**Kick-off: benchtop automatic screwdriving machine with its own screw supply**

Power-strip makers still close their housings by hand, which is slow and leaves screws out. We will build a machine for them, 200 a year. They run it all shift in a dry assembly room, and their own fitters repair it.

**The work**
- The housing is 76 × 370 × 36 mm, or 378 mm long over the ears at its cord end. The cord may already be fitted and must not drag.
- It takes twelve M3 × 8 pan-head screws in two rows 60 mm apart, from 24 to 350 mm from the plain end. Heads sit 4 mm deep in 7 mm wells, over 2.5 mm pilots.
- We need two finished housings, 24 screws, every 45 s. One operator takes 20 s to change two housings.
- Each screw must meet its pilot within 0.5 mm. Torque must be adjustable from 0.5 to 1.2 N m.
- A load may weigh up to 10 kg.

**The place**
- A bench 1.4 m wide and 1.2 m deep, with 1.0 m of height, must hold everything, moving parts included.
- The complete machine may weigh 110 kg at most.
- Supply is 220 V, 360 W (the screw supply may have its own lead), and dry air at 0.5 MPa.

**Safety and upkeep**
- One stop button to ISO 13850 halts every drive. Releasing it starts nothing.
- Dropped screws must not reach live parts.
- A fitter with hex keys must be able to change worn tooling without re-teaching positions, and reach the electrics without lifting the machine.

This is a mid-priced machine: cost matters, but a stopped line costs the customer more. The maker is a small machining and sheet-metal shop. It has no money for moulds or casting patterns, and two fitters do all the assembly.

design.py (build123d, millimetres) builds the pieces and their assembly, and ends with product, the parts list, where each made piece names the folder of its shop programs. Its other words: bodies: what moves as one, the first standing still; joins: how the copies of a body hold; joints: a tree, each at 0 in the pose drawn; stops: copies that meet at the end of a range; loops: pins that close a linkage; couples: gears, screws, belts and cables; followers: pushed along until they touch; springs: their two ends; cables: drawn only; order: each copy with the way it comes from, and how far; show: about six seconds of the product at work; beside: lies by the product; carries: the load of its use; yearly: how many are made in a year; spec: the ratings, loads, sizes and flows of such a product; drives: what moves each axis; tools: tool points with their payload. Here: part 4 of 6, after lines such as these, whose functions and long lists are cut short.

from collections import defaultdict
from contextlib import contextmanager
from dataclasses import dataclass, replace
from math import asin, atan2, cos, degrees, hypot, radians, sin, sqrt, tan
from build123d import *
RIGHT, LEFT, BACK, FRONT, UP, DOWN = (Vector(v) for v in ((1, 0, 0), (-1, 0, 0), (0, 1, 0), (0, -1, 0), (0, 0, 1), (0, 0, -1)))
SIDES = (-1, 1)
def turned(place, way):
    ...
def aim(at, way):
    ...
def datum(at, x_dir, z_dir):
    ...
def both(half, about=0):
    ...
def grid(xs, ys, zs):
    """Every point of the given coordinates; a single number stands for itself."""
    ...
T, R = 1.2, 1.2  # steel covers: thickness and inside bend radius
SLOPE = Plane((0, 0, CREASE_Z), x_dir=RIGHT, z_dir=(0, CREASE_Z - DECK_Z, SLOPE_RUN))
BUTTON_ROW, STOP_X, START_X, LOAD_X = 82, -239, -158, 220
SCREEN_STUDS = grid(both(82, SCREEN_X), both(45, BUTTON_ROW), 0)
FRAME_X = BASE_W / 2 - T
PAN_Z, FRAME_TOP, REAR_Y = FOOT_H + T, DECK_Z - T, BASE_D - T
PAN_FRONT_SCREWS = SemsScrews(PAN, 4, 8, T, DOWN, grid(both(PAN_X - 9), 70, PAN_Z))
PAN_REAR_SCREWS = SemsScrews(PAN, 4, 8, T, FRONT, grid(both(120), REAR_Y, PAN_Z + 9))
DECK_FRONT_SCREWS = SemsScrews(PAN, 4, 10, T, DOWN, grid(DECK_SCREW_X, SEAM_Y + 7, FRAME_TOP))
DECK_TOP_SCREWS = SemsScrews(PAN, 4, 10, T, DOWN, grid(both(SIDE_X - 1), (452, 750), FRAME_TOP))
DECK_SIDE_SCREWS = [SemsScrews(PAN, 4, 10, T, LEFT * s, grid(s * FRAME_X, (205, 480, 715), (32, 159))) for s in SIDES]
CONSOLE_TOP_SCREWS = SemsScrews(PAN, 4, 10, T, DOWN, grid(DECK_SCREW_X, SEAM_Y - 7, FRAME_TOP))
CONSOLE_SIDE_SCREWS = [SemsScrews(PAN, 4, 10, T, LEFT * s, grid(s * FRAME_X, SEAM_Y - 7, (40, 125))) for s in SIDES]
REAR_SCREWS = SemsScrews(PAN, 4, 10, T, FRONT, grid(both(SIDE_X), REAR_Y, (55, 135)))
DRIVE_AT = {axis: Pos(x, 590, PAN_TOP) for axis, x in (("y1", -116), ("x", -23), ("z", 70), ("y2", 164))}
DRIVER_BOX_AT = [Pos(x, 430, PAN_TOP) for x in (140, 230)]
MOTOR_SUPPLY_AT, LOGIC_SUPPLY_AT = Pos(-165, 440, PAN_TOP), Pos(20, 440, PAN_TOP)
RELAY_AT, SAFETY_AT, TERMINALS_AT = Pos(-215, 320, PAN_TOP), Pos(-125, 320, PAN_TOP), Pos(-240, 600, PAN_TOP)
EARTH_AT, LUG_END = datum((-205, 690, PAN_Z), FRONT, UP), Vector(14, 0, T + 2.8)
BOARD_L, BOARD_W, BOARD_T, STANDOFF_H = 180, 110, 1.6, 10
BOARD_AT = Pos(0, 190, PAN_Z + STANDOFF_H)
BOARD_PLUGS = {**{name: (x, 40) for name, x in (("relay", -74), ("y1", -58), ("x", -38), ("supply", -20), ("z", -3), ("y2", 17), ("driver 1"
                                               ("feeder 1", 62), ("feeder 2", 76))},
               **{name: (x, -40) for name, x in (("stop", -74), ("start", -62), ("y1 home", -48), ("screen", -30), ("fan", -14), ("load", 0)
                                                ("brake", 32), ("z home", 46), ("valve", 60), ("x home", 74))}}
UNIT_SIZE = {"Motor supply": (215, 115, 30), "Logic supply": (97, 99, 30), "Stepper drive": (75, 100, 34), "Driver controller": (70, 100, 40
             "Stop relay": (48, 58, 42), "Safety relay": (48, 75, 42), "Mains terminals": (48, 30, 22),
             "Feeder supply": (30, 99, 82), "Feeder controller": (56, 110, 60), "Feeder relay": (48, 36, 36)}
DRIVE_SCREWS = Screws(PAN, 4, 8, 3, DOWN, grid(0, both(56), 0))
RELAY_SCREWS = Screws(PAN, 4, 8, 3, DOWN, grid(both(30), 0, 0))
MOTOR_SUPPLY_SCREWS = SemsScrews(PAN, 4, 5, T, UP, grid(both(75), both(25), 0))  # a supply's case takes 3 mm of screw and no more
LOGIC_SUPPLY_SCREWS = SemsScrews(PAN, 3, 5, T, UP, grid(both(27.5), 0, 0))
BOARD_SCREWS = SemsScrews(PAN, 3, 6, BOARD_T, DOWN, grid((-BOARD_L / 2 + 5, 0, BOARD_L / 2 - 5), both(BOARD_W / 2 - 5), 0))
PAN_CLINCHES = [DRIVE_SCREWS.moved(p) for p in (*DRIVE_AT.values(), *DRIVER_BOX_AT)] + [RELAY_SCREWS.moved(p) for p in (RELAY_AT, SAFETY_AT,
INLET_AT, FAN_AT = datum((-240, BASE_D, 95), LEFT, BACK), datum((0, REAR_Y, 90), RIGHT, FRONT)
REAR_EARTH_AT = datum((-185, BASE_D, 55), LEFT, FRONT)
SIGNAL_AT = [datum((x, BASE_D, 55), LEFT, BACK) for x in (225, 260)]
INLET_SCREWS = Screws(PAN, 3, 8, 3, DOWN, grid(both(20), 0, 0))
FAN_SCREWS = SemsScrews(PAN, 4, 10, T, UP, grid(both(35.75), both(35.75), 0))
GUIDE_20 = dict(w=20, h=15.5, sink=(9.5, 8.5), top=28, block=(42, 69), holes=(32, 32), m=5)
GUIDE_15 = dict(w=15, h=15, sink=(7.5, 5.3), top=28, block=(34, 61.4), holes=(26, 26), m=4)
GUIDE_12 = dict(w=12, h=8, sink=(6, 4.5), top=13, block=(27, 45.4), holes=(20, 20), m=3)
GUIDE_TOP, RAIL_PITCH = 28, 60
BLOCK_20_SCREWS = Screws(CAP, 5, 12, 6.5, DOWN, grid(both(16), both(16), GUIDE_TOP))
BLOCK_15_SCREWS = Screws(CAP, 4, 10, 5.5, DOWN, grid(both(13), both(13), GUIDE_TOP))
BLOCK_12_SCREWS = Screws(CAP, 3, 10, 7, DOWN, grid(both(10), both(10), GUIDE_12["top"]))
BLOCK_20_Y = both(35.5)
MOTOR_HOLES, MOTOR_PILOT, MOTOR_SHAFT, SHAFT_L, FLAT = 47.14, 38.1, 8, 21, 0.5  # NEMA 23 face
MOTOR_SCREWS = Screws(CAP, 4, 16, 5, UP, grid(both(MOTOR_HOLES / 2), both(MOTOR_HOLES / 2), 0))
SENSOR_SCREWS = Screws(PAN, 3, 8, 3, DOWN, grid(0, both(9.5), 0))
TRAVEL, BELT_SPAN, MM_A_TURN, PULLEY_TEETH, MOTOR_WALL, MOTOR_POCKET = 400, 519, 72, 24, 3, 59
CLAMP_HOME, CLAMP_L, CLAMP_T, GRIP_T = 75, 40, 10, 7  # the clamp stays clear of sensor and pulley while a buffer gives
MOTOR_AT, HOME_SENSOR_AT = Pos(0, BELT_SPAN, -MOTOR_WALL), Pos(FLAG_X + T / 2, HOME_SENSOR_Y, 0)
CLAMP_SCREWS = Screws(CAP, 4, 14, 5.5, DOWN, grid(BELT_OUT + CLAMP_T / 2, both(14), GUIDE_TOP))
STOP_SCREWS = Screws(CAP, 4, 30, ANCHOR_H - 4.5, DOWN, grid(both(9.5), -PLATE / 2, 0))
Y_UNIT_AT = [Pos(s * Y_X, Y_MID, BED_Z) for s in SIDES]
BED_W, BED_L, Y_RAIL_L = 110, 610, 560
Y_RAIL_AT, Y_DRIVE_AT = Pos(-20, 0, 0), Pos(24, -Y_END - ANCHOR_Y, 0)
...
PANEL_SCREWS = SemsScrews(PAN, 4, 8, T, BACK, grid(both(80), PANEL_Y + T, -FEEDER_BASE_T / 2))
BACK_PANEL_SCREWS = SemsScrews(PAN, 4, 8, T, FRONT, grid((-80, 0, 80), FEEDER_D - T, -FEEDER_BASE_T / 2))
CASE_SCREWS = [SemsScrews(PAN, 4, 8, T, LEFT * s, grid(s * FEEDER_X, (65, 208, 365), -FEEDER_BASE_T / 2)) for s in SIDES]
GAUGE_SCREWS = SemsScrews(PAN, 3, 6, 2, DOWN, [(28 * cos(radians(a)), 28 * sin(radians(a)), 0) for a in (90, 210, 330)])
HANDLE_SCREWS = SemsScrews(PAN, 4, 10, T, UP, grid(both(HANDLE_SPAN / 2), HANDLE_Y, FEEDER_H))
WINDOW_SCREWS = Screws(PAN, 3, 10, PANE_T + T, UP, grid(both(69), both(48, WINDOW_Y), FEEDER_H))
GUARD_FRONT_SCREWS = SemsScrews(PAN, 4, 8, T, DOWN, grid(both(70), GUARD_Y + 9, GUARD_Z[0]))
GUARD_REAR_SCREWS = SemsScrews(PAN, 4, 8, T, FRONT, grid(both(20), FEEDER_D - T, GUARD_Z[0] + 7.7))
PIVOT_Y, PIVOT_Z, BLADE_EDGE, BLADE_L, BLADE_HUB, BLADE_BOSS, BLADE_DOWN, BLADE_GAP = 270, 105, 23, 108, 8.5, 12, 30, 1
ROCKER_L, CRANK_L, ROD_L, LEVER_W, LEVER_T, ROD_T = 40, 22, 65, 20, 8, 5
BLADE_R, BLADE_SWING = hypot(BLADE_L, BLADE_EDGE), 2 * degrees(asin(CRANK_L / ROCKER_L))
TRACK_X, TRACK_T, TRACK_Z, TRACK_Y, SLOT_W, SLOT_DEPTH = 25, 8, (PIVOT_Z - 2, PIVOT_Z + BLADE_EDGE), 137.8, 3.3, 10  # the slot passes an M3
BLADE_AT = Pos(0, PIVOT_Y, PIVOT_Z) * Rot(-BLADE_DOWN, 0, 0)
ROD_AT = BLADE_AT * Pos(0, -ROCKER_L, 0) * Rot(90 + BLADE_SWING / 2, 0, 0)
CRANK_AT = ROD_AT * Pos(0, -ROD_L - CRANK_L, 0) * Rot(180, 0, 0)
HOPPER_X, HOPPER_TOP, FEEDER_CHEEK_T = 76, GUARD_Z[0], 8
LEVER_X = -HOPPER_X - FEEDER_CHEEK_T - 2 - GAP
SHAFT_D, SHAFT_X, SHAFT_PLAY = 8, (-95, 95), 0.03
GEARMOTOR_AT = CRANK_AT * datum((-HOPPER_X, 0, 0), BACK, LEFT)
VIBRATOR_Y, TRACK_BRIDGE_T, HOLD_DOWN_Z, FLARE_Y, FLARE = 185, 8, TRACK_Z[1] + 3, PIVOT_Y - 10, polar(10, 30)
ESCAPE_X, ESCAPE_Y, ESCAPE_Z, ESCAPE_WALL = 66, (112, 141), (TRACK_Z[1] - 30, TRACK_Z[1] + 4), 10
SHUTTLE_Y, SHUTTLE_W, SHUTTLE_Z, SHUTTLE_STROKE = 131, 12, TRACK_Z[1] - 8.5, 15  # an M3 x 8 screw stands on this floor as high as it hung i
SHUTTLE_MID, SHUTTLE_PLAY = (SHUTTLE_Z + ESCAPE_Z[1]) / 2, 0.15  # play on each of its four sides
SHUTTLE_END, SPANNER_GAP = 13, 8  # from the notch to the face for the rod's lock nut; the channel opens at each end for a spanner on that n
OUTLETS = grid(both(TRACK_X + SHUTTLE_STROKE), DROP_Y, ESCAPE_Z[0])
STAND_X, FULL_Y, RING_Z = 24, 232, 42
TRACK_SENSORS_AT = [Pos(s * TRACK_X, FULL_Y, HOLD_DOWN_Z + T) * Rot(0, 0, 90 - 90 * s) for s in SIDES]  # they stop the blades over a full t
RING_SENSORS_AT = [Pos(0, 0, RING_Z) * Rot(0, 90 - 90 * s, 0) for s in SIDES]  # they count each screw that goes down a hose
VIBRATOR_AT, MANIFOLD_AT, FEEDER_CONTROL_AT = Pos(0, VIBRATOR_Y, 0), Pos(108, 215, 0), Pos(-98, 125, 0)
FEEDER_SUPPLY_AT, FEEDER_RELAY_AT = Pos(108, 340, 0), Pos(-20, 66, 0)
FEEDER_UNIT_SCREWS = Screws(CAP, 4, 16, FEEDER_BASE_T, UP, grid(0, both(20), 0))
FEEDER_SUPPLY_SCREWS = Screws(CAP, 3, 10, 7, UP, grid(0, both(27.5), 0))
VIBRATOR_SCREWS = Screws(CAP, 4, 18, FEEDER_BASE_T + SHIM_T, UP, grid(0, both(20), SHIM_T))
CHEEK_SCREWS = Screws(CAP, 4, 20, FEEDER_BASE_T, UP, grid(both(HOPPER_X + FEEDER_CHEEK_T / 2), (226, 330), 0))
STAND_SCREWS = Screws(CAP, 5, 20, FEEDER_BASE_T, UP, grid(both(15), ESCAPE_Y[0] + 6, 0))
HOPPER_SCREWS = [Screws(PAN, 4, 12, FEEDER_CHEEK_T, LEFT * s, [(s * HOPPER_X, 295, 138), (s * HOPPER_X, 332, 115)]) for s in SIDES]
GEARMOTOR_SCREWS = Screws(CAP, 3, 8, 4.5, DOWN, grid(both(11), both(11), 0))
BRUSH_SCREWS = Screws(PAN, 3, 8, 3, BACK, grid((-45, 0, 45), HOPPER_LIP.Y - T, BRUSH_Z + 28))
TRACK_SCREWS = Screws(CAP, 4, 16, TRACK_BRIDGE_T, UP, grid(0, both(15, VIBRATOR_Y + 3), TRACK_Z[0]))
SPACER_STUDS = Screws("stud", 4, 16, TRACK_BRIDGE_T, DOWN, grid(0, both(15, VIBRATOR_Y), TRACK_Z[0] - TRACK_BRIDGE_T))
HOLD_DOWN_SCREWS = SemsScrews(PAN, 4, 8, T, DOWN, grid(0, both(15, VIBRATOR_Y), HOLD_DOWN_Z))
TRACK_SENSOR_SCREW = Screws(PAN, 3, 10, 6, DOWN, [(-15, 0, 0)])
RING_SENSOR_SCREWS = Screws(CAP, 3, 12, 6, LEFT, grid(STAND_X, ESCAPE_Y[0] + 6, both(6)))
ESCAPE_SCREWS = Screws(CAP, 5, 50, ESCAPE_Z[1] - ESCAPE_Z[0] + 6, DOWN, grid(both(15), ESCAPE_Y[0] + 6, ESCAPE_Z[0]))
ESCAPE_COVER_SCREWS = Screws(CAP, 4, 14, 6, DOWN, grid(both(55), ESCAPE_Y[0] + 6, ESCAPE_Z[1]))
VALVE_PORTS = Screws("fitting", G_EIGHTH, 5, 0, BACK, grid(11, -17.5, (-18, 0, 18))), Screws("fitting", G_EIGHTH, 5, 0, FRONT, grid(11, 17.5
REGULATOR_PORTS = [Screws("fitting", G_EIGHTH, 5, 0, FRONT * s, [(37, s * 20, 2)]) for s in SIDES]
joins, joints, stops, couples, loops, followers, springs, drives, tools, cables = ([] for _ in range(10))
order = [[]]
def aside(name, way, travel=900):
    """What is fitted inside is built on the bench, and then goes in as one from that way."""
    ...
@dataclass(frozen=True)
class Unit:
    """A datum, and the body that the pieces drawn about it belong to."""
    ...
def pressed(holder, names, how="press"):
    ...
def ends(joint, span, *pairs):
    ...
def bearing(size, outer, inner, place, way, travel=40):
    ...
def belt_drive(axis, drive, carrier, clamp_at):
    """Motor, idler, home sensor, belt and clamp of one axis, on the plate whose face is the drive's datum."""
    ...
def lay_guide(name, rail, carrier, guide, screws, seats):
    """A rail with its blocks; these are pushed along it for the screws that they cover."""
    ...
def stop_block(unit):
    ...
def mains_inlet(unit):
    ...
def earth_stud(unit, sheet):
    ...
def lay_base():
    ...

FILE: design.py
def lay_y_unit(axis, place, from_home):
    bed = Unit(place)
    table = bed.at(Pos(0, from_home - TRAVEL / 2, GUIDE_TOP), f"{axis} table")
    with aside(f"{axis} unit", UP):
        bed.dowel(bed.fit("Y bed", UP), Y_RAIL_PINS.moved(Y_RAIL_AT))
        buffers = []
        for end in map(bed.at, ENDS):
            end.fit("Y end block", UP)
            end.screw(END_BLOCK_SCREWS)
            buffers.append(end.fit("Long buffer", BACK, Y_BUFFER_AT, 10))
        belt_drive(axis, bed.at(Y_DRIVE_AT), table.body, CLAMP_HOME + from_home)
        lay_guide("Y", bed.at(Y_RAIL_AT), table.body, GUIDE_20, Y_RAIL_SCREWS, [from_home - TRAVEL / 2 + y for y in BLOCK_20_Y])
        bed.fit("Bed wall", LEFT, Pos(-BED_W - T, 0, 0))
        bed.fit("Bed wall", RIGHT)
        bed.screw(*BED_WALL_SCREWS)
    bed.screw(BED_SCREWS)
    return bed, table, buffers


def lay_deck():
    base = Unit()
    base.fit("Deck", UP)
    base.screw(DECK_FRONT_SCREWS, DECK_TOP_SCREWS, *DECK_SIDE_SCREWS)


def lay_table(axis, from_home, bed, table, buffers):
    saddle = table.fit("Y saddle", UP)
    table.screw(*[BLOCK_20_SCREWS.moved(p) for p in Y_BLOCKS_AT], CLAMP_SCREWS.moved(Y_CLAMP_AT))
    bed.fit("Y cover", UP)
    bed.screw(*[Y_COVER_SCREWS.moved(end) for end in ENDS])
    with aside(f"{axis} table plate", UP):
        table.dowel(table.fit("Table plate", UP), FIXTURE_DOWELS)
    table.screw(TABLE_SCREWS)
    with aside(f"{axis} fixture", UP):
        fixture = table.fit("Fixture", UP)
        table.fit("Tray floor", DOWN)
        table.screw(TRAY_SCREWS)
        table.fit("Tray rear lip", UP)
        table.screw(REAR_LIP_SCREWS)
        table.fit("Tray lip", LEFT, Pos(-FIXTURE_W - LIP_T, 0, 0))
        table.fit("Tray lip", RIGHT)
        table.screw(*LIP_FLOOR_SCREWS, *LIP_FIXTURE_SCREWS)
    table.screw(FIXTURE_SCREWS)
    pressed(fixture, table.put([table.copy("Workpiece", Pos(s * SPACING / 2, WORK_Y, POCKET_Z)) for s in SIDES], UP), "rests")
    span = (-from_home, TRAVEL - from_home)
    table.joint(axis, "slide", "frame", BACK, span)
    ends(axis, span, *[[saddle, buffer] for buffer in buffers])
    tools.append({"on": fixture, "at": table.point((0, 0, FIXTURE_Z + FIXTURE_H)), "payload_kg": 10})


def lay_electrics():
    """The pan is fitted out on the bench and slid in last; the cables from the frame are plugged in, and console and rear cover close the base."""
    base, slope = Unit(), Unit(SLOPE.location)
    with aside("electrics", FRONT):
        pan = base.fit("Bottom pan", UP)
        base.clinch(pan, *PAN_CLINCHES, PAN_REAR_SCREWS)
        pressed(pan, base.put([base.copy("Standoff", Pos(x, y, PAN_Z)) for x, y, _ in BOARD_SCREWS.moved(BOARD_AT).spots], DOWN, 15))
        earth_stud(base.at(EARTH_AT), pan)
        for piece, seats, screws in (("Motor supply", [MOTOR_SUPPLY_AT], MOTOR_SUPPLY_SCREWS), ("Logic supply", [LOGIC_SUPPLY_AT], LOGIC_SUPPLY_SCREWS),
                                     ("Stepper drive", DRIVE_AT.values(), DRIVE_SCREWS), ("Driver controller", DRIVER_BOX_AT, DRIVE_SCREWS),
                                     ("Stop relay", [RELAY_AT], RELAY_SCREWS), ("Safety relay", [SAFETY_AT], RELAY_SCREWS),
                                     ("Mains terminals", [TERMINALS_AT], RELAY_SCREWS), ("Controller board", [BOARD_AT], BOARD_SCREWS)):
            base.put([base.copy(piece, p) for p in seats], UP)
            base.screw(*[screws.moved(p) for p in seats])
    base.screw(PAN_FRONT_SCREWS)
    with aside("console", FRONT):
        console = base.fit("Console", UP)
        pressed(console, slope.put([slope.copy("Stud M4x10", aim(p, DOWN)) for p in SCREEN_STUDS], UP, 15))
        slope.fit("Touchscreen", DOWN, travel=15)
        slope.along("Nut M4", [(x, y, -T - 3) for x, y, _ in SCREEN_STUDS], DOWN, 10)
        joins.append([slope.fit("Bezel", UP), console, "glue"])
        slope.at(Pos(STOP_X, BUTTON_ROW, 0)).panel("Stop button", 22)
        start = slope.at(Pos(START_X, BUTTON_ROW, 0))
        start.put([start.copy("Start button"), start.copy("Start button cap", Pos(0, 0, 9))], UP, 60)
        start.along("Panel nut M22", [(0, 0, -T)], DOWN, 45)
        slope.at(Pos(LOAD_X, BUTTON_ROW, 0)).panel("Load button", 16, "Load lens")
    base.screw(CONSOLE_TOP_SCREWS, *CONSOLE_SIDE_SCREWS)
    with aside("rear", BACK):
        rear = base.fit("Rear cover", UP)
        base.clinch(rear, INLET_SCREWS.moved(INLET_AT))
        earth_stud(base.at(REAR_EARTH_AT), rear)
        mains_inlet(base.at(INLET_AT))
        base.fit("Fan", FRONT, FAN_AT)
        base.screw(FAN_SCREWS.moved(FAN_AT))
        for socket in SIGNAL_AT:
            base.at(socket).panel("Signal socket", 16, "Signal plug")
    base.screw(REAR_SCREWS, PAN_REAR_SCREWS)


def lay_bridge():
    base, head = Unit(), Unit(HEAD_AT, "head")
    right_upright = base.fit("Right upright", RIGHT)
    base.screw(UPRIGHT_SCREWS[1])
    pressed(right_upright, [base.fit("Cable grommet", RIGHT, travel=40)])
    with aside("x unit", LEFT):
        base.dowel(base.fit("Beam", UP), *BEAM_DOWELS, X_RAIL_PINS.moved(X_RAILS_AT[0]))
        base.fit("Belt anchor", FRONT, X_ANCHOR_AT, 40)
        base.screw(STOP_SCREWS.moved(X_ANCHOR_AT))
        belt_drive("x", base.at(X_DRIVE_AT), "head", CLAMP_HOME + X_FROM_HOME)
        for rail in X_RAILS_AT:
            lay_guide("X", base.at(rail), "head", GUIDE_15, X_RAIL_SCREWS, X_BLOCK_X)
        carriage = head.fit("X carriage", FRONT)
        head.screw(*[BLOCK_15_SCREWS.moved(p) for p in X_BLOCKS_AT], CLAMP_SCREWS.moved(X_CLAMP_AT))
    base.screw(BEAM_SCREWS[1])
    base.fit("Left upright", LEFT)
    base.screw(UPRIGHT_SCREWS[0], BEAM_SCREWS[0])
    base.put([base.copy("Cover post", Pos(x, 0, 0)) for x in (0, 2 * FRAME_X - POST_T)], FRONT)
    base.screw(*POST_SCREWS)
    buffers = [base.fit("X buffer", LEFT * s, place, 10) for s, place in zip(SIDES, POST_BUFFERS_AT)]
    base.fit("Beam front cover", FRONT)
    base.screw(FRONT_COVER_SCREWS)
    with aside("top cover", UP):
        base.clinch(base.fit("Beam top cover", UP), COVER_LAP_SCREWS)
    base.screw(TOP_COVER_SCREWS)
    with aside("lower cover", BACK):
        base.clinch(base.fit("Beam lower cover", UP), HOOD_SCREWS)
    base.screw(LOWER_COVER_SCREWS, COVER_LAP_SCREWS)
    base.fit("Motor hood", BACK)
    base.screw(HOOD_SCREWS)
    base.fit("Left upright cover", LEFT)
    with aside("air panel", RIGHT):
        cover = base.fit("Right upright cover", UP)
        base.clinch(cover, VALVE_SCREWS.moved(VALVE_AT), REGULATOR_SCREWS.moved(REGULATOR_AT))
        pressed(cover, base.along("Lead grommet", [(BRIDGE_X, *VALVE_LEAD)], RIGHT, 6), "snap")
        pressed(cover, [base.fit("Cable plug", LEFT, travel=40)], "glue")
        valve, regulator = base.at(VALVE_AT), base.at(REGULATOR_AT)
        valve.fit("Solenoid valve", RIGHT)
        valve.screw(VALVE_SCREWS)
        valve.along("Silencer", VALVE_PORTS[0].spots[::2], FRONT)
        valve.along("Push fitting", VALVE_PORTS[0].spots[1:2], FRONT)
        valve.along("Push fitting", VALVE_PORTS[1].spots, BACK)
        regulator.put([regulator.copy("Regulator"), regulator.copy("Regulator ring", Pos(37, 0, 26)), regulator.copy("Gauge case", aim((63, 0, 0), RIGHT)),
                       regulator.copy("Regulator dial", aim((88, 0, 0), RIGHT))], RIGHT)
        regulator.screw(REGULATOR_SCREWS)
        for ports in REGULATOR_PORTS:
            regulator.along("Push fitting", ports.spots, -ports.way)
    base.screw(*UPRIGHT_COVER_SCREWS, CAP_SCREWS)
    span = (-X_FROM_HOME, TRAVEL - X_FROM_HOME)
    head.joint("x", "slide", "frame", RIGHT, span, (-31, 50, 50))
    ends("x", span, *[[carriage, buffer] for buffer in buffers])


def lay_head():
    head = Unit(HEAD_AT, "head")
    lift, axis = head.at(body="lift"), head.at(SCREW_AT)
    shaft, sled = axis.at(body="z motor"), lift.at(CARRIAGE_AT)
    with aside("z unit", FRONT):
        head.dowel(head.fit("Z base", FRONT), Z_RAIL_PINS.moved(Z_RAIL_AT), SUPPORT_DOWELS, THRUST_DOWELS)
        lay_guide("Z", head.at(Z_RAIL_AT), "lift", GUIDE_20, Z_RAIL_SCREWS, [y + CARRIAGE_AT.position.Z for y in BLOCK_20_Y])
        buffers = [stop_block(head.at(p)) for p in Z_STOPS_AT]
        head.fit("Home sensor", FRONT, Z_SENSOR_AT)
        head.screw(SENSOR_SCREWS.moved(Z_SENSOR_AT))
        with aside("z screw", FRONT):  # the bearings are pressed on by their inner rings, each to its shoulder, while the screw is still free
            carriage = sled.fit("Z carriage", FRONT)
            lift.dowel(carriage, TOOL_DOWELS)
            sled.fit("Z flag", RIGHT)
            sled.screw(Z_FLAG_SCREWS)
            sled.fit("Nut bracket", UP)
            sled.screw(NUT_BRACKET_SCREWS)
            screw, nut = head.put([shaft.copy("Ball screw"), sled.copy("Ball nut", SCREW_AT)], UP)
            sled.screw(NUT_SCREWS)
            head.fit("Thrust block", UP)
            upper = [bearing(708, axis, shaft, Pos(0, 0, THRUST_Z[1] - z), UP, 60) for z in (14, 7)]
            head.fit("Bearing cap", UP)
            head.screw(BEARING_CAP_SCREWS)
            shaft.fit("Bearing locknut", UP, Pos(0, 0, THRUST_Z[1]))
            lower = bearing(688, axis, shaft, Pos(0, 0, SUPPORT_Z[1] - 5), DOWN, 20)
            pressed(screw, [inner for _, inner in (lower, *upper)])
            head.fit("Screw support", DOWN)
        head.screw(THRUST_SCREWS, SUPPORT_SCREWS)
        sled.screw(*[BLOCK_20_SCREWS.moved(p) for p in Z_BLOCKS_AT])
        shaft.fit("Coupling", UP)
        head.fit("Z motor plate", UP)
        head.screw(MOTOR_PLATE_SCREWS)
        motor = head.put([head.copy("Z motor", Z_MOTOR_AT), head.at(body="z motor").copy("Z motor rotor", Z_MOTOR_AT)], UP)
        head.screw(MOTOR_SCREWS.moved(Z_MOTOR_AT))
        shaft.along("Set screw M4x8", [(0, FLAT - r - 8, z) for r, z in zip((3, MOTOR_SHAFT / 2), COUPLING_SET_Z)], FRONT, 12)
        lift.put([lift.copy("Z rib", Pos(x, 0, 0)) for x in (-2 * Z_SLOT_X, 0)], FRONT)
        lift.screw(RIB_SCREWS)
    head.screw(Z_BASE_SCREWS)
    with aside("z cover", FRONT):
        head.clinch(head.fit("Z cover", FRONT), Z_COVER_TOP_SCREWS)
    head.screw(*Z_COVER_SCREWS, Z_COVER_TOP_SCREWS)
    lift.joint("z", "slide", "head", UP, Z_SPAN, (-Z_SLOT_X, -15, 0))
    ends("z", Z_SPAN, *[[carriage, buffer] for buffer in buffers])
    shaft.joint("z motor", "hinge", "head", UP, at=(0, 0, THRUST_Z[1]))
    couples.append({"follows": "z motor", "drive": "z", "ratio": -360 / SCREW_LEAD, "between": [screw, nut], "unit": True})
    drives.append({"joint": "z", "by": motor, "rated": 450, "peak": 680, "speed": 250, "brake": True})  # 0.8 and 1.2 N m, 10 mm lead, 90% efficient


def throttle_place(s, upper):
    """On a slide's cylinder; the upper one leans inboard."""
    return datum((0, -9, PORT_Z[upper]), RIGHT, FRONT) * Rot(0, 0, 35 * s * upper)

def lay_station(n, s, station, plate):
    """One driver with its slide, cylinder, nose and presser feet; s points outboard."""
    slide, nose = station.at(body=f"slide {n}"), station.at(NOSE_AT)
    driver = slide.at(Pos(0, AXIS_Y, 0))
    spindle, cylinder = driver.at(body=f"spindle {n}"), station.at(Pos(s * CYLINDER_X, CYLINDER_Y, SHELF_Z[1]))
    station.dowel(plate, MINI_RAIL_PINS.moved(MINI_RAIL_AT), HOLDER_DOWELS)
    lay_guide("Slide", station.at(MINI_RAIL_AT), slide.body, GUIDE_12, MINI_RAIL_SCREWS, [MINI_BLOCK_Z])
    with aside(f"cradle {n}", FRONT):
        cradle = slide.fit("Driver cradle", FRONT)
        slide.dowel(cradle, CRADLE_PINS)
    slide.screw(BLOCK_12_SCREWS.moved(MINI_BLOCK_AT))
    station.fit("Cylinder bracket", FRONT, Pos(s * CYLINDER_X, 0, 0))
    station.screw(BRACKET_SCREWS.moved(Pos(s * CYLINDER_X, 0, 0)))
    rod = cylinder.at(body=slide.body)
    barrel, piston = cylinder.put([cylinder.copy("Slide cylinder"), rod.copy("Slide piston")], UP)
    cylinder.fit("Cylinder nut", DOWN, Pos(0, 0, SHELF_Z[0] - SHELF_Z[1] - 6) * Rot(0, 0, 30), 40)
    rod.fit("Thin nut M6", DOWN, Pos(0, 0, SLIDE_Z[0] + COUPLER_L - SHELF_Z[1]), 40)
    rod.fit("Rod coupler", DOWN, Pos(0, 0, SLIDE_Z[0] - SHELF_Z[1]), 40)
    for port in (cylinder.at(throttle_place(s, k)) for k in (0, 1)):
        port.put([port.copy("Throttle"), port.copy("Throttle collet", aim((0, 19, 10), BACK))], UP, 40)
    slide.fit("Rod lug", DOWN, Pos() if s > 0 else Pos(0, 0, 2 * SLIDE_Z[0] - LUG_T) * Rot(0, 180, 0))
    slide.screw(LUG_SCREWS, COUPLER_SCREW.moved(Pos(s * CYLINDER_X, CYLINDER_Y, SLIDE_Z[0])))
    with aside(f"holder {n}", FRONT):
        holder = station.fit("Nose holder", UP)
        bushes = station.along("Presser bush", grid(both(PRESSER_X), AXIS_Y, HOLDER_Z[0]), DOWN, 40)
        pressed(holder, [*bushes, *station.along("Bit bush", [(0, AXIS_Y, BRIDGE_Z[1] - BIT_BUSH_FLANGE[1])], UP)])
        with aside(f"nose {n}", DOWN):
            body, jaws = nose.fit("Nose", DOWN), []
            for k, hand in enumerate(ENDS, 2 * n - 1):
                jaw, fixed = nose.at(hand * Pos(JAW_PIVOT), f"jaw {k}"), nose.at(hand * Pos(JAW_PIVOT))
                foot = NOSE_HALF - 0.8 - JAW_PIVOT[0]
                spring = fixed.along("Jaw spring", [(foot, 0, JAW_SPRING_Z)], RIGHT, 8)[0]
                jaws.append((k, jaw.fit("Jaw", RIGHT, travel=40)))
                pressed(body, fixed.along("Dowel 3x14", [(0, -7, 0)], BACK, 20))
                jaw.joint(f"jaw {k}", "hinge", "lift", FRONT, (0, JAW_OPENS))
                springs.append({"copy": spring, "from": ["lift", fixed.point((foot, 0, JAW_SPRING_Z))], "to": [jaw.body, fixed.point((JAW_TAIL[0] + JAW_POCKET, 0, JAW_SPRING_Z))]})
            sleeve = nose.fit("Jaw sleeve", DOWN, Pos(0, 0, JAW_PIVOT[2]), 15)  # it helps the springs to keep the tips shut
            grips = [[f"jaw {k}", nose.point((x, 0, JAW_PIVOT[2] + sum(JAW_SLEEVE_Z) / 2))] for (k, _), x in zip(jaws, both(-JAW_SNOUT[0]))]
            springs.append({"copy": sleeve, "from": grips[0], "to": grips[1]})
            nose.at(aim(INLET_MOUTH, INLET_WAY)).hose_end()
        nose.screw(NOSE_SCREWS)
        for k, (x, bush) in enumerate(zip(both(PRESSER_X), bushes), 2 * n - 1):
            guide = station.at(Pos(x, AXIS_Y, 0))
            presser, seat_z = guide.at(body=f"presser {k}"), PRESSER_SOLE + PRESSER_FOOT[1]
            stem = presser.fit("Presser rod", DOWN)
            washer = presser.along("Washer M6", [(0, 0, HOLDER_Z[1])], UP)[0]
            for z in (1.6, 4.6):
                presser.along("Thin nut M6", [(0, 0, HOLDER_Z[1] + z)], UP)
            spring = guide.fit("Presser spring", DOWN, Pos(0, 0, seat_z))
            presser.fit("Presser foot", DOWN, Pos(0, 0, PRESSER_SOLE))
            presser.joint(f"presser {k}", "slide", "lift", UP, (0, PRESSER_TRAVEL), (0, 0, sum(HOLDER_Z) / 2))
            ends(f"presser {k}", (0, PRESSER_TRAVEL), [washer, bush], [stem, bush])
            springs.append({"copy": spring, "from": [presser.body, guide.point((0, 0, seat_z))], "to": ["lift", guide.point((0, 0, PRESSER_SEAT))]})
    station.screw(HOLDER_SCREWS)
    parts = [driver.copy(p) for p in ("Driver clutch case", "Driver shell", "Driver lever", "Driver torque nut")] + [driver.copy("Driver plug", Pos(0, 0, PLUG_Z[0]))]
    parts.append(driver.copy("Driver bail", ENDS[s < 0]))
    chuck, bit = spindle.copy("Driver spindle"), spindle.copy("Driver bit")
    driver.put([*parts, chuck, bit], UP)
    cap = slide.fit("Driver cap", FRONT)
    slide.screw(DRIVER_SCREWS)
    pressed(parts[0], [cradle, cap], "clamp")
    slide.joint(f"slide {n}", "slide", "lift", DOWN, (0, STROKE), MINI_BLOCK_AT.position + FRONT * 6)
    ends(f"slide {n}", (0, STROKE), [piston, barrel], [piston, barrel])
    spindle.joint(f"spindle {n}", "hinge", slide.body, DOWN)
    followers.extend({"joint": f"jaw {k}", "between": [jaw, bit], "toward": -1} for k, jaw in jaws)
    drives.append({"joint": f"slide {n}", "by": [barrel, piston], "rated": 86, "peak": 100, "speed": 200})  # 16 mm bore at 0.5 MPa
    drives.append({"joint": f"spindle {n}", "by": [parts[0], chuck], "rated": 1.2, "peak": 1.76, "speed": 6000})
    tools.append({"on": bit, "at": spindle.point((0, 0, BIT_TIP)), "payload_kg": 0.01})  # one screw


def lay_tool():
    lift = Unit(HEAD_AT, "lift")
    with aside("tool", FRONT):
        plate = lift.fit("Tool plate", UP)
        for n, (s, place) in enumerate(zip(SIDES, STATIONS_AT), 1):
            lay_station(n, s, lift.at(place), plate)
    lift.screw(TOOL_SCREWS)


def link_body(k):
    return "frame" if k < RESTING_LINKS else "head" if k == len(LINKS_AT) - 1 else f"link {k}"


def lay_chain():
    head = Unit(HEAD_AT, "head")
    with aside("chain bracket", BACK):
        head.clinch(head.fit("Chain bracket", UP), MOVING_END_SCREWS.moved(HEAD_AT.inverse() * LINKS_AT[-1]))
    head.screw(CHAIN_BRACKET_SCREWS)
    links = [Unit(place, link_body(k)) for k, place in enumerate(LINKS_AT)]
    with aside("chain", BACK):
        for link, piece in zip(links, ("Chain fixed end", *["Chain link"] * (len(links) - 2), "Chain moving end")):
            order[-1].append({"put": [link.copy(piece)], "in_place": "opened"})
    links[0].screw(FIXED_END_SCREWS)
    links[-1].screw(MOVING_END_SCREWS)
    for k in CHAIN_PINS:  # the lower run hangs on the beam, the upper on the head, and they meet in the loop
        back, belly = (0 if k == RESTING_LINKS else LINK_STOPS[0]), LINK_STOPS[1]  # the first link that moves lies on the cover
        on, moves, axis = (k - 1, k, BACK) if k < LOOP_PIN else (k, k - 1, FRONT)
        Unit(LINKS_AT[k], link_body(moves)).joint(f"chain {k}", "hinge", link_body(on), axis, (back - CHAIN_BENDS[k], belly - CHAIN_BENDS[k]), limp=True)
    loops.append({"between": [link_body(LOOP_PIN - 1), link_body(LOOP_PIN)], "at": links[LOOP_PIN].point(), "axis": BACK})


def lay_feeder():
    feeder = Unit(FEEDER_AT)
    blades, crank, rod = feeder.at(BLADE_AT, "blades"), feeder.at(CRANK_AT, "crank"), feeder.at(ROD_AT, "rod")
    feeder.fit("Feeder base", UP)
    feeder.along("Feeder foot", FEEDER_FEET.spots, DOWN, 10)
    feeder.fit("Vibrator shim", UP, VIBRATOR_AT)
    for piece, place, screws in (("Vibrator", VIBRATOR_AT, VIBRATOR_SCREWS), ("Valve manifold", MANIFOLD_AT, FEEDER_UNIT_SCREWS),
                                 ("Feeder supply", FEEDER_SUPPLY_AT, FEEDER_SUPPLY_SCREWS), ("Feeder controller", FEEDER_CONTROL_AT, FEEDER_UNIT_SCREWS)):
        feeder.fit(piece, UP, place)
        feeder.screw(screws.moved(place))
    with aside("lifter", UP):
        with aside("hopper", UP):
            feeder.clinch(feeder.fit("Hopper", UP), *HOPPER_SCREWS, BRUSH_SCREWS)
        blades.put([blades.copy("Blade", Pos(s * TRACK_X, 0, 0)) for s in SIDES], DOWN)
        for s, piece in zip(SIDES, ("Motor cheek", "Plain cheek")):
            with aside(piece.lower(), RIGHT * s):  # the bush is pressed in while the cheek lies flat on the bench
                pressed(feeder.fit(piece, RIGHT * s), feeder.along("Flanged bush", [(s * (HOPPER_X + FEEDER_CHEEK_T), PIVOT_Y, PIVOT_Z)], RIGHT * s))
        feeder.screw(*HOPPER_SCREWS)
        blades.fit("Blade shaft", LEFT)
        flat = FLAT - SHAFT_D / 2
        blades.along("Set screw M4x8", grid(both(TRACK_X), 0, flat - 8), DOWN, 12)
        blades.fit("Rocker", LEFT)
        blades.fit("Shaft collar", RIGHT, datum((-LEVER_X, 0, 0), DOWN, RIGHT))
        blades.along("Set screw M4x5", grid(both(LEVER_T / 2 - LEVER_X), 0, flat - 5), DOWN, 10)
        motor = feeder.put([feeder.copy("Gearmotor", GEARMOTOR_AT), feeder.at(body="crank").copy("Gearmotor shaft", GEARMOTOR_AT)], RIGHT, 22)
        feeder.screw(GEARMOTOR_SCREWS.moved(GEARMOTOR_AT))
        crank.fit("Crank", LEFT)
        crank.along("Set screw M4x5", [(LEVER_X - LEVER_T / 2, 0, FLAT - 3 - 5)], DOWN, 10)
        rod.fit("Connecting rod", LEFT)
        blades.along("Shoulder screw", [(LEVER_X - LEVER_T, -ROCKER_L, 0)], LEFT)
        crank.along("Shoulder screw", [(LEVER_X - LEVER_T, -CRANK_L, 0)], LEFT)
    feeder.screw(CHEEK_SCREWS)
    crank.joint("crank", "hinge", "frame", RIGHT, at=(LEVER_X, 0, 0))
    blades.joint("blades", "hinge", "frame", RIGHT, (-1, BLADE_SWING + 1))
    rod.joint("rod", "hinge", "crank", RIGHT, at=(LEVER_X - LEVER_T - 3, -ROD_L, 0))
    loops.append({"between": ["rod", "blades"], "at": rod.point((LEVER_X - LEVER_T - 3, 0, 0)), "axis": RIGHT})
    drives.append({"joint": "crank", "by": motor, "rated": 1, "peak": 2.5, "speed": 180})
    with aside("tracks", UP):
        feeder.fit("Track bridge", UP)
        for s in SIDES:
            feeder.fit("Track", UP, Pos(s * TRACK_X, 0, 0))
            feeder.screw(TRACK_SCREWS.moved(Pos(s * TRACK_X, 0, 0)))
    feeder.fit("Brush", UP)
    feeder.screw(BRUSH_SCREWS)
    feeder.along("Spacer", SPACER_STUDS.heads, UP)
    with aside("hold-down", UP):
        feeder.clinch(feeder.fit("Hold-down plate", UP), *[TRACK_SENSOR_SCREW.moved(p) for p in TRACK_SENSORS_AT])
        for sensor in map(feeder.at, TRACK_SENSORS_AT):
            sensor.fit("Track sensor", UP)
            sensor.screw(TRACK_SENSOR_SCREW)
    feeder.screw(HOLD_DOWN_SCREWS)
    with aside("stand", FRONT):
        feeder.fit("Escapement stand", UP)
        for sensor in map(feeder.at, RING_SENSORS_AT):
            sensor.fit("Ring sensor", RIGHT)
            sensor.screw(RING_SENSOR_SCREWS)
    feeder.screw(STAND_SCREWS)
    with aside("escapement", FRONT):
        feeder.fit("Escapement body", UP)
        for n, hand in enumerate(ENDS, 1):
            side = feeder.at(Pos(0, SHUTTLE_Y, SHUTTLE_MID) * Rot(0, hand.orientation.Z, 0))
            shuttle, nose = side.at(body=f"shuttle {n}"), datum((ESCAPE_X, 0, 0), DOWN, RIGHT)
            feeder.put([shuttle.copy("Shuttle", Pos(TRACK_X, 0, 0))], UP)
            feeder.put([shuttle.copy("Thin nut M4", datum((TRACK_X + SHUTTLE_END, 0, 0), UP, RIGHT))], UP)  # locks the shuttle on the rod
            barrel, piston = side.put([side.copy("Shuttle cylinder", nose), shuttle.copy("Shuttle piston", nose)], RIGHT)
            shuttle.joint(f"shuttle {n}", "slide", "frame", RIGHT, (0, SHUTTLE_STROKE), (TRACK_X, 0, 0))
            ends(f"shuttle {n}", (0, SHUTTLE_STROKE), [piston, barrel], [piston, barrel])
            drives.append({"joint": f"shuttle {n}", "by": [barrel, piston], "rated": 33, "peak": 39, "speed": 150})  # 10 mm bore at 0.5 MPa
        feeder.fit("Escapement cover", UP)
        feeder.screw(ESCAPE_COVER_SCREWS)
        feeder.along("Blow fitting", [(x, y, ESCAPE_Z[1] + 6) for x, y, _ in OUTLETS], UP)
        for outlet in OUTLETS:
            feeder.at(aim(outlet, DOWN)).hose_end()
    feeder.screw(ESCAPE_SCREWS)
    feeder.fit("Feeder relay", UP, FEEDER_RELAY_AT)
    feeder.screw(RELAY_SCREWS.moved(FEEDER_RELAY_AT))
    lay_feeder_case(feeder)


def lay_feeder_case(feeder):
    with aside("feeder front", FRONT):
        panel = feeder.fit("Feeder front panel", UP)
        feeder.clinch(panel, GAUGE_SCREWS.moved(GAUGE_AT), GUARD_FRONT_SCREWS)
        feeder.at(BUZZER_AT).panel("Buzzer", 22)
        feeder.at(DIAL_AT).panel("Speed dial", 22)
        for socket in TRIGGERS_AT:
            feeder.at(socket).panel("Signal socket", 16, "Signal plug")
        joins.append([feeder.put([feeder.copy(p, COUNTER_AT) for p in ("Counter", "Counter display")], FRONT)[0], panel, "snap"])
        feeder.put([feeder.copy("Panel gauge", GAUGE_AT), feeder.copy("Panel gauge dial", GAUGE_AT * Pos(0, 0, 4))], FRONT)
        feeder.screw(GAUGE_SCREWS.moved(GAUGE_AT))
        for piece, nut, place in (*[("Needle valve", "Panel nut M12", p) for p in NEEDLES_AT], ("Panel regulator", "Regulator nut", AIR_KNOB_AT)):
            feeder.fit(piece, BACK, place)
            feeder.fit(nut, FRONT, place)
    feeder.screw(PANEL_SCREWS)
    with aside("feeder back", BACK):
        back = feeder.fit("Feeder back panel", UP)
        earth_stud(feeder.at(FEEDER_EARTH_AT), back)
        feeder.clinch(back, INLET_SCREWS.moved(FEEDER_INLET_AT), *[HINGE_SCREWS.moved(p) for p in HINGES_AT])
        mains_inlet(feeder.at(FEEDER_INLET_AT))
        feeder.at(FEEDER_AIR_AT).panel("Air inlet", 16)
    feeder.screw(BACK_PANEL_SCREWS)
    studs = grid(CASE_STUD_X, CASE_STUD_Y, FEEDER_H)
    with aside("feeder case", UP):
        pressed(feeder.fit("Feeder case", UP), feeder.put([feeder.copy("Stud M3x8", aim(p, DOWN)) for p in studs], UP, 12))
    feeder.screw(*CASE_SCREWS)
    feeder.along("Nut M3", [(x, y, z - 2 * T) for x, y, z in studs], DOWN, 8)
    with aside("guard", UP):
        feeder.clinch(feeder.fit("Guard tray", UP), GUARD_REAR_SCREWS)
    feeder.screw(GUARD_FRONT_SCREWS, GUARD_REAR_SCREWS)
    lid = feeder.at(body="lid")
    with aside("lid", UP):
        sheet = lid.fit("Feeder lid", UP)
        for hinge in HINGES_AT:
            pressed(sheet, lid.put([lid.copy("Stud M3x8", hinge * aim(p, DOWN)) for p in HINGE_STUDS], UP, 12))
            leaves = lid.put([lid.copy("Hinge flap", hinge), feeder.copy("Hinge leaf", hinge)], DOWN)
            lid.at(hinge).along("Nut M3", [(x, y, z - T - LEAF_T) for x, y, z in HINGE_STUDS], DOWN, 10)
        lid.fit("Lid handle", UP, Pos(0, HANDLE_Y, FEEDER_H))
        lid.fit("Window frame", UP)
        lid.fit("Window pane", DOWN)
        lid.screw(HANDLE_SCREWS, WINDOW_SCREWS)
    feeder.screw(*[HINGE_SCREWS.moved(p) for p in HINGES_AT])
    lid.joint("lid", "hinge", "frame", LEFT, (0, LID_OPENS), (0, *tuple(HINGES_AT[0].position)[1:]), holds_by="hand")
    ends("lid", (0, LID_OPENS), [sheet, panel], leaves)


lay_base()
y_units = [lay_y_unit(*args) for args in zip(("y1", "y2"), Y_UNIT_AT, Y_FROM_HOME)]
lay_deck()
for axis, from_home, unit in zip(("y1", "y2"), Y_FROM_HOME, y_units):
    lay_table(axis, from_home, *unit)
lay_bridge()
lay_head()
lay_tool()
lay_chain()
lay_electrics()
lay_feeder()


# ---- Cables, tubes and hoses
# Each cable is drawn as one sheath from socket to socket; its cores, and the ties that hold it at the chain's ends and over the head, are left off
POWER, SIGNAL, THIN, LEAD, MAIN_TUBE, TUBE = 5, 4, 3, 6, 6, 4
RUBBER, CLEAR, EARTH = "black rubber", "clear", "#9cc020 plastic"
HOSE_BEND = 60  # the thin screw hose stays round enough for a screw's head
RISER_X, KNOT = BRIDGE_X - 9, Vector(-175, 369, 852)
FORKS_AT = [datum(p, RIGHT, FRONT) for p in ((-196, 479, 874), (-198, 479, 858))]


def bent(d, *points, body="frame", radius=None):
    """Stations of a cable that runs straight, with a bend of that radius, or of four diameters, at each corner."""
    points, radius = [Vector(p) for p in points], radius or 4 * d
    ways = [(b - a).normalized() for a, b in zip(points, points[1:])]
    stations = [[body, points[0], ways[0]]]
    for corner, before, after in zip(points[1:], ways, ways[1:]):
        half = radians(before.get_angle(after)) / 2
        reach, crown = radius * tan(half), (after - before).normalized() * radius * (1 / cos(half) - 1)
        stations += [[body, corner - before * reach, before], [body, corner + crown, (before + after).normalized()], [body, corner + after * reach, after]]
    return stations + [[body, points[-1], ways[-1]]]


def hung(first, body, points, last, carried=0):
    """Stations of a cable that hangs free through points, between two given stations; so many of the last points go with the last station."""
    line = [first[1], *map(Vector, points), last[1]]
    ways = [(b - a).normalized() + (c - b).normalized() for a, b, c in zip(line, line[1:], line[2:])]
    owners = [body] * (len(points) - carried) + [last[0]] * carried
    return [first, *[[on, p, Vector(w.X, w.Y, w.Z * (p.Z > HOSE_D / 2)).normalized()] for on, p, w in zip(owners, line[1:], ways)], last]


def cable(d, *runs, finish=RUBBER):
    stations = [s for run in runs for s in run]
    cables.append({"d": d, "finish": finish, "through": [s for s, after in zip(stations, [*stations[1:], None]) if not after or (after[1] - s[1]).length > 1]})


def terminal(unit, place, x, end):
    """A screw terminal on the front (-1) or rear (1) strip of a boxed unit."""
    _, d, h = UNIT_SIZE[unit]
    return (place * Pos(x, end * (d / 2 - 7), h)).position


def plug(name):
    return (BOARD_AT * Pos(*BOARD_PLUGS[name], BOARD_T)).position


def over(start, level, *via):
    """Up from a terminal to a level, and on through points at that level."""
    return [start, *[(x, y, level) for x, y in ((start.X, start.Y), *via)]]


def hop(d, start, stop, level, *via, finish=RUBBER):
    cable(d, bent(d, *over(start, level, *via, (stop.X, stop.Y)), stop), finish=finish)


def through_chain(y, z):
    """Along the chain, at that place in its section."""
    return [[link_body(k), (place * Pos(LINK_P / 2, y, z)).position, turned(place, RIGHT)] for k, place in enumerate(LINKS_AT)]


def up_to_chain(d, start, level, via, riser_y, y, z):
    """From the pan, through the side plate, up inside the right upright's cover, and along the chain."""
    top = BRIDGE_TOP + LINK_H / 2 - z
    rise = [*over(start, level, *via, (RISER_X, riser_y)), (RISER_X, riser_y, BRIDGE_TOP + 30)]
    return bent(d, *rise, (CHAIN_X + 5, CHAIN_Y + y, top + 1))[:-1] + through_chain(y, z)


def wire_base():
    mains = lambda x, end=-1: terminal("Mains terminals", TERMINALS_AT, x, end)
    relay = lambda x, end: terminal("Stop relay", RELAY_AT, x, end)
    safety = lambda x: terminal("Safety relay", SAFETY_AT, x, -1)
    inlet = (INLET_AT * Pos(0, 0, -38)).position
    cable(POWER, bent(POWER, inlet, (inlet.X, 725, inlet.Z), (inlet.X, 695, 70), *over(mains(0, 1), 70)[::-1]))
    lug = (EARTH_AT * Pos(LUG_END)).position
    cable(THIN, bent(THIN, *over(mains(15, 1), 62, (lug.X, 635)), lug + FRONT * 16, lug), finish=EARTH)
    lug = (REAR_EARTH_AT * Pos(LUG_END)).position
    cable(2, bent(2, inlet + DOWN * 15, (inlet.X, 729, inlet.Z - 15), (inlet.X, 729, lug.Z), (inlet.X, lug.Y, lug.Z), lug), finish=EARTH)
    hop(POWER, mains(-5), terminal("Logic supply", LOGIC_SUPPLY_AT, -30, 1), 76, (-245, 505), (-60, 505))
    hop(POWER, mains(-15), relay(-18, 1), 86)
    hop(POWER, relay(-18, -1), terminal("Motor supply", MOTOR_SUPPLY_AT, -95, 1), 92)
    for k, place in enumerate(DRIVER_BOX_AT):
        hop(POWER, relay(-11 + 7 * k, -1), terminal("Driver controller", place, -20, 1), 98 + 6 * k, (0, 370))
        hop(SIGNAL, plug(f"driver {k + 1}"), terminal("Driver controller", place, -15, -1), 79, (plug(f"driver {k + 1}").X, 330 - 15 * k))
    hop(POWER, terminal("Motor supply", MOTOR_SUPPLY_AT, -61, -1), relay(-11, 1), 85)
    hop(SIGNAL, terminal("Logic supply", LOGIC_SUPPLY_AT, -35, -1), plug("supply"), 69)
    hop(THIN, plug("relay"), relay(8, -1), 77, (relay(8, -1).X, 245))
    hop(THIN, relay(18, -1), safety(-18), 77)
    hop(THIN, plug("stop"), safety(18), 77)
    for k, (axis, place) in enumerate(DRIVE_AT.items()):
        feed = relay(-3 + 7 * k, 1)
        hop(POWER, feed, terminal("Stepper drive", place, -20, -1), 85, (feed.X, 455 - 25 * k))
        hop(SIGNAL, plug(axis), terminal("Stepper drive", place, 15, -1), 73, (plug(axis).X, 420 - 15 * k), (place.position.X + 15, 500))
    for axis, unit in zip(("y1", "y2"), Y_UNIT_AT):
        motor, sensor = ((unit * Y_DRIVE_AT * p).position for p in (MOTOR_AT, HOME_SENSOR_AT))
        for d, x in ((POWER, -8), (SIGNAL, 8)):
            cable(d, bent(d, *over(terminal("Stepper drive", DRIVE_AT[axis], x, 1), 77, (motor.X + x, motor.Y - 28.5))))
        cable(THIN, bent(THIN, *over(plug(f"{axis} home"), 60, (sensor.X, sensor.Y)), sensor))
    for name, x, y, depth in (("start", START_X + 4, BUTTON_ROW, 36), ("screen", -30, BUTTON_ROW + 20, 38), ("load", LOAD_X, BUTTON_ROW, 28)):
        back, clear = (SLOPE.from_local_coords((x, y, -depth - run)) for run in (0, 16))
        cable(THIN, bent(THIN, *over(plug(name), clear.Z, (clear.X, clear.Y)), back))
    for socket, x, depth in ((safety(-6), STOP_X, 42), (safety(6), START_X - 4, 36)):  # both contacts of the stop button, and the start button's second, which resets
        back, clear = (SLOPE.from_local_coords((x, BUTTON_ROW, -depth - run)) for run in (0, 16))
        cable(THIN, bent(THIN, *over(socket, 77, (socket.X, 225), (x, 150)), clear, back))
    fan = (FAN_AT * Pos(-40, -24, 12)).position
    cable(THIN, bent(THIN, *over(plug("fan"), fan.Z, (-70, 500), (-70, fan.Y), (fan.X, fan.Y))))
    for k, socket in enumerate(SIGNAL_AT):
        back = (socket * Pos(0, 0, -14)).position
        cable(SIGNAL, bent(SIGNAL, *over(plug(f"feeder {k + 1}"), 67, (270 + 6 * k, 310 - 15 * k), (270 + 6 * k, 660)), (back.X, 730, back.Z), back))


def wire_bridge():
    side = X_MOTOR.X + 28.5
    for d, x, y, z in ((POWER, -8, 645, 550), (SIGNAL, 8, 639.5, 566)):
        start = terminal("Stepper drive", DRIVE_AT["x"], x, 1)
        cable(d, bent(d, *over(start, 98 + x / 2, (start.X + 50, y), (RISER_X, y)), (RISER_X, y, z - 8), (side, y, z - 8)))
    sensor = (X_DRIVE_AT * HOME_SENSOR_AT).position
    cable(THIN, bent(THIN, *over(plug("x home"), 72, (286, 280), (286, 635), (RISER_X, 635)), (RISER_X, 635, 470), (RISER_X, 640, 515), (sensor.X + 60, 640, 515),
                     (sensor.X, 640, sensor.Z), sensor))
    coil = (VALVE_AT * Pos(12, 24, 62)).position
    cable(THIN, bent(THIN, *over(plug("valve"), 76, (281, 295), (281, 629), (RISER_X, 629)), (RISER_X, 629, VALVE_LEAD[1] - 30), (RISER_X - 2, *VALVE_LEAD),
                     (coil.X + 6, *VALVE_LEAD), (coil.X + 6, VALVE_LEAD[0], coil.Z), coil + RIGHT * 6))
    motor, sensor, end = (HEAD_AT * Z_MOTOR_AT).position + BACK * 30, (HEAD_AT * Z_SENSOR_AT).position, LINKS_AT[-1].position
    z_drive = lambda x: terminal("Stepper drive", DRIVE_AT["z"], x, 1)
    for d, start, level, via, riser, y, z, x, height in ((POWER, z_drive(-8), 86, [(130, 605)], 605, 3, 4, -10, 65), (SIGNAL, z_drive(8), 86, [(130, 610.5)], 610.5, 9, 4, 0, 95),
                                                         (THIN, plug("brake"), 70, [(262, 325), (262, 615)], 615, 13, 4, 10, 112)):
        top = (motor.X + x, CHAIN_Y + y, motor.Z + height)
        cable(d, up_to_chain(d, start, level, via, riser, y, z),
              bent(d, (end.X + LINK_P / 2, top[1], end.Z + z), (top[0], top[1], end.Z + z), top, (top[0], motor.Y, top[2]), body="head"))
    cable(THIN, up_to_chain(THIN, plug("z home"), 74, [(266, 310), (266, 619)], 619, 16.2, 4),
          bent(THIN, (end.X + LINK_P / 2, CHAIN_Y + 16.2, end.Z + 4), (sensor.X - 30, CHAIN_Y + 16.2, end.Z + 4), (sensor.X, 568, end.Z - 30), (sensor.X, 568, sensor.Z), sensor, body="head"))


def over_head(d, y, z, x, top):
    """Out of the chain, and up behind the head."""
    end = LINKS_AT[-1].position
    return bent(d, (end.X + LINK_P / 2, CHAIN_Y + y, end.Z + z), (x, CHAIN_Y + y, end.Z + z), (x, CHAIN_Y + y - 4, top - 40), body="head")

def wire_head():
    lift = Unit(HEAD_AT, "lift")
    # Leads and tubes bow forward from their tie over the head: the leads are 340 long from there, and need 320 with Z and the slides right down
    ferrite_ends = (((-203, 372, 794), (0.36, -0.38, 0.85)), ((-102, 376, 794), (-0.11, -0.36, 0.93)))
    arches = ([(-180, 545, 863), (-179, 480, 866), (-172, 400, 869), (-171, 358, 866), (-182, 346, 844)],
              [(-172, 545, 866), (-172, 480, 868), (-165, 405, 868), (-158, 366, 866), (-137, 349, 863), (-114, 351, 845)])
    for k, (s, station, (foot, way), arch) in enumerate(zip(SIDES, STATIONS_AT, ferrite_ends, arches)):
        slide, foot, way = f"slide {k + 1}", Vector(foot), Vector(way).normalized()
        socket = [slide, lift.point((station * Pos(0, AXIS_Y, PLUG_Z[1])).position), DOWN]
        sleeve = [[slide, foot - way * 14, -way], socket]
        start = terminal("Driver controller", DRIVER_BOX_AT[k], 15, 1)
        behind = over_head(LEAD, -12 + 8 * k, 4, -180 + 8 * k, 850)
        cable(LEAD, up_to_chain(LEAD, start, 92, [(start.X, 592 + 6.5 * k)], 592 + 6.5 * k, -12 + 8 * k, 4), behind,
              hung(behind[-1], "head", arch, [slide, foot + way * FERRITE_L, -way], 1), [[slide, foot, -way]], sleeve)
        cable(10, sleeve)  # strain relief
        Unit(body=slide).fit("Ferrite", FRONT, aim(foot, way), 30)  # its two halves clip round the lead and sway with it; drawn whole and on the slide
    falls = {(0, 0): [(-198, 358, 782), (-233, 368, 728), (-251, 385, 675), (-263, 412, 618)], (0, 1): [(-175, 358, 806), (-198, 378, 754)],
             (1, 0): [(-150, 352, 809), (-120, 360, 758), (-90, 380, 688), (-68, 409, 622)], (1, 1): [(-143, 356, 809), (-111, 374, 748)]}
    for port, fork in enumerate(FORKS_AT):
        Unit(body="head").fit("Y fitting", LEFT, fork, 40)  # it hangs on its three tubes; drawn fast to the head
        outlet = (VALVE_AT * Pos(VALVE_PORTS[1].spots[port]) * Pos(0, 16, 0)).position
        y, z = -6 + 12 * port, -4
        behind, inside = over_head(MAIN_TUBE, y, z, -168 + 8 * port, 850), through_chain(y, z)
        cable(MAIN_TUBE, hung(["frame", outlet, BACK], "frame", [(outlet.X + 14, 672, 595), (358, 652 - 8 * port, 655), (335, 622 - 8 * port, 682 - 10 * port)],
                              ["frame", inside[0][1] + RIGHT * 22 + UP * 3, (-1, 0, -0.4)]), inside, behind,
              hung(behind[-1], "head", [(fork.position.X + 8, 555, fork.position.Z - 4)], ["head", fork.position, FRONT]), finish=CLEAR)
        for k, s in enumerate(SIDES):
            throttle = HEAD_AT * STATIONS_AT[k] * Pos(s * CYLINDER_X, CYLINDER_Y, SHELF_Z[1]) * throttle_place(s, port)
            start = (fork * Pos(s * FORK_PITCH / 2, 0, FORK_L)).position
            cable(TUBE, hung(["head", start, FRONT], "head", [(KNOT.X + 2.5 * s - 5 * port, KNOT.Y - 7 - 2 * port, KNOT.Z - 14 * port), *falls[k, port]],
                             ["lift", (throttle * Pos(0, 23, 10)).position, turned(throttle, FRONT)], len(falls[k, port]) - 1), finish=CLEAR)
    supply, inlet = (REGULATOR_AT * Pos(37, 36, 2)).position, (VALVE_AT * Pos(11, -33.5, 0)).position
    cable(MAIN_TUBE, hung(["frame", supply, BACK], "frame", [(394, 668, 300), (416, 620, 368), (394, 562, 460), (362, 530, 525)], ["frame", inlet, BACK]), finish=CLEAR)


def wire_feeder():
    def run(d, *points, finish=RUBBER):
        cable(d, bent(d, *[FEEDER_AT.position + Vector(p) for p in points]), finish=finish)

    behind = lambda place, depth, x=0, y=0: (place * Pos(x, y, -depth)).position
    supply = lambda x, end: terminal("Feeder supply", FEEDER_SUPPLY_AT, x, end)
    control = lambda x, end: terminal("Feeder controller", FEEDER_CONTROL_AT, x, end)
    relay = lambda x, end: terminal("Feeder relay", FEEDER_RELAY_AT, x, end)
    inlet, air, regulator, valves = behind(FEEDER_INLET_AT, 38), behind(FEEDER_AIR_AT, 22), AIR_KNOB_AT.position, MANIFOLD_AT.position
    run(SIGNAL, inlet + LEFT * 5, (-100, 355, 60), (-100, 355, 20), (88, 355, 20), (88, 355, 102), *over(supply(0, 1), 102)[::-1])
    lug = (FEEDER_EARTH_AT * Pos(LUG_END)).position
    run(2, inlet + DOWN * 15, (inlet.X, 365, 45), (inlet.X, 365, lug.Z), (inlet.X, lug.Y, lug.Z), lug, finish=EARTH)
    run(THIN, *over(supply(0, -1), 97, (126, 275), (126, 77)), *over(relay(12, 1), 97)[::-1])
    run(THIN, *over(relay(-12, 1), 74), *over(control(22, -1), 74)[::-1])
    back = behind(TRIGGERS_AT[1], 14, 4)
    run(2, back, back + BACK * 14, (-60, back.Y + 14, 48), *over(relay(-12, -1), 48)[::-1])
    for k, (s, track, (x, y, _)) in enumerate(zip(SIDES, TRACK_SENSORS_AT, OUTLETS)):
        run(2, *over(control(-20 + 6 * k, 1), 152 + 4 * k), *over(behind(track, -TRACK_SENSOR_SCREW.grip), 152 + 4 * k)[::-1])
        run(2, *over(control(9 + 9 * k, -1), 70 + 9 * k, (x + 7 * s, 103)), (x + 7 * s, 103, RING_Z), (x + 7 * s, y - 10, RING_Z))
    for x, back in ((-22, behind(BUZZER_AT, 36)), (-15, behind(DIAL_AT, 30)), (14, behind(COUNTER_AT, 45))):
        run(THIN, *over(control(x, -1), back.Z, (back.X, back.Y + 10), (back.X, back.Y)))
    for x, place in zip((-6, 4), TRIGGERS_AT):
        back = behind(place, 14)
        run(2, back, back + BACK * (20 + x), (control(x, -1).X, back.Y + 20 + x, 74), *over(control(x, -1), 74)[::-1])
    motor = behind(GEARMOTOR_AT, 58)
    run(THIN, *over(control(22, 1), 80, (-40, 220), (0, 220)), (0, motor.Y, motor.Z), motor)
    run(THIN, *over(control(14, 1), 76, (-56, 165)), (-40, VIBRATOR_Y, 55), (-14, VIBRATOR_Y, 55))
    run(THIN, *over(control(6, 1), 84, (-60, 150), (60, 150), (valves.X, valves.Y - 30)), valves + Vector(0, -30, 62))
    run(MAIN_TUBE, air, (air.X, 372, air.Z), (air.X, 350, 12), (air.X, 110, 12), (regulator.X - 10, 85, 25), (regulator.X - 10, 54, 25), finish=CLEAR)
    run(MAIN_TUBE, (regulator.X + 10, 54, 22), (regulator.X + 10, 90, 22), (valves.X, 135, 11), (valves.X, valves.Y - 42, 11), finish=CLEAR)
    run(TUBE, (regulator.X, 54, 45), (regulator.X, 72, 45), (70, 72, 100), (regulator.X, 60, 161), behind(GAUGE_AT, 22), finish=CLEAR)
    for k, (needle, (x, y, _)) in enumerate(zip(NEEDLES_AT, OUTLETS)):
        back, top = behind(needle, 24), ESCAPE_Z[1] + 22
        run(TUBE, (valves.X + 11 - 7 * k, valves.Y - 42, 18), (valves.X + 11 - 7 * k, 150, 18), (valves.X + 11 - 7 * k, 75, back.Z), (back.X + 4, 52, back.Z), back + RIGHT * 4, finish=CLEAR)
        run(TUBE, back + LEFT * 4, back + Vector(-4, 20, 0), (x, 80, top + 18), (x, y, top + 18), (x, y, top), finish=CLEAR)
    for k, x in enumerate((-ESCAPE_X - 40, -ESCAPE_X - 6, ESCAPE_X + 6, ESCAPE_X + 40)):
        seat_at, low = valves + Vector(-9 + 6 * k, -10, 62), 85 + 5 * (k % 2)
        run(TUBE, *over(seat_at, low, (seat_at.X, 120), *([(x + 40, 96)] if x < 0 else []), (x, 92)), (x, 92, SHUTTLE_MID), (x, SHUTTLE_Y - 18, SHUTTLE_MID), finish=CLEAR)
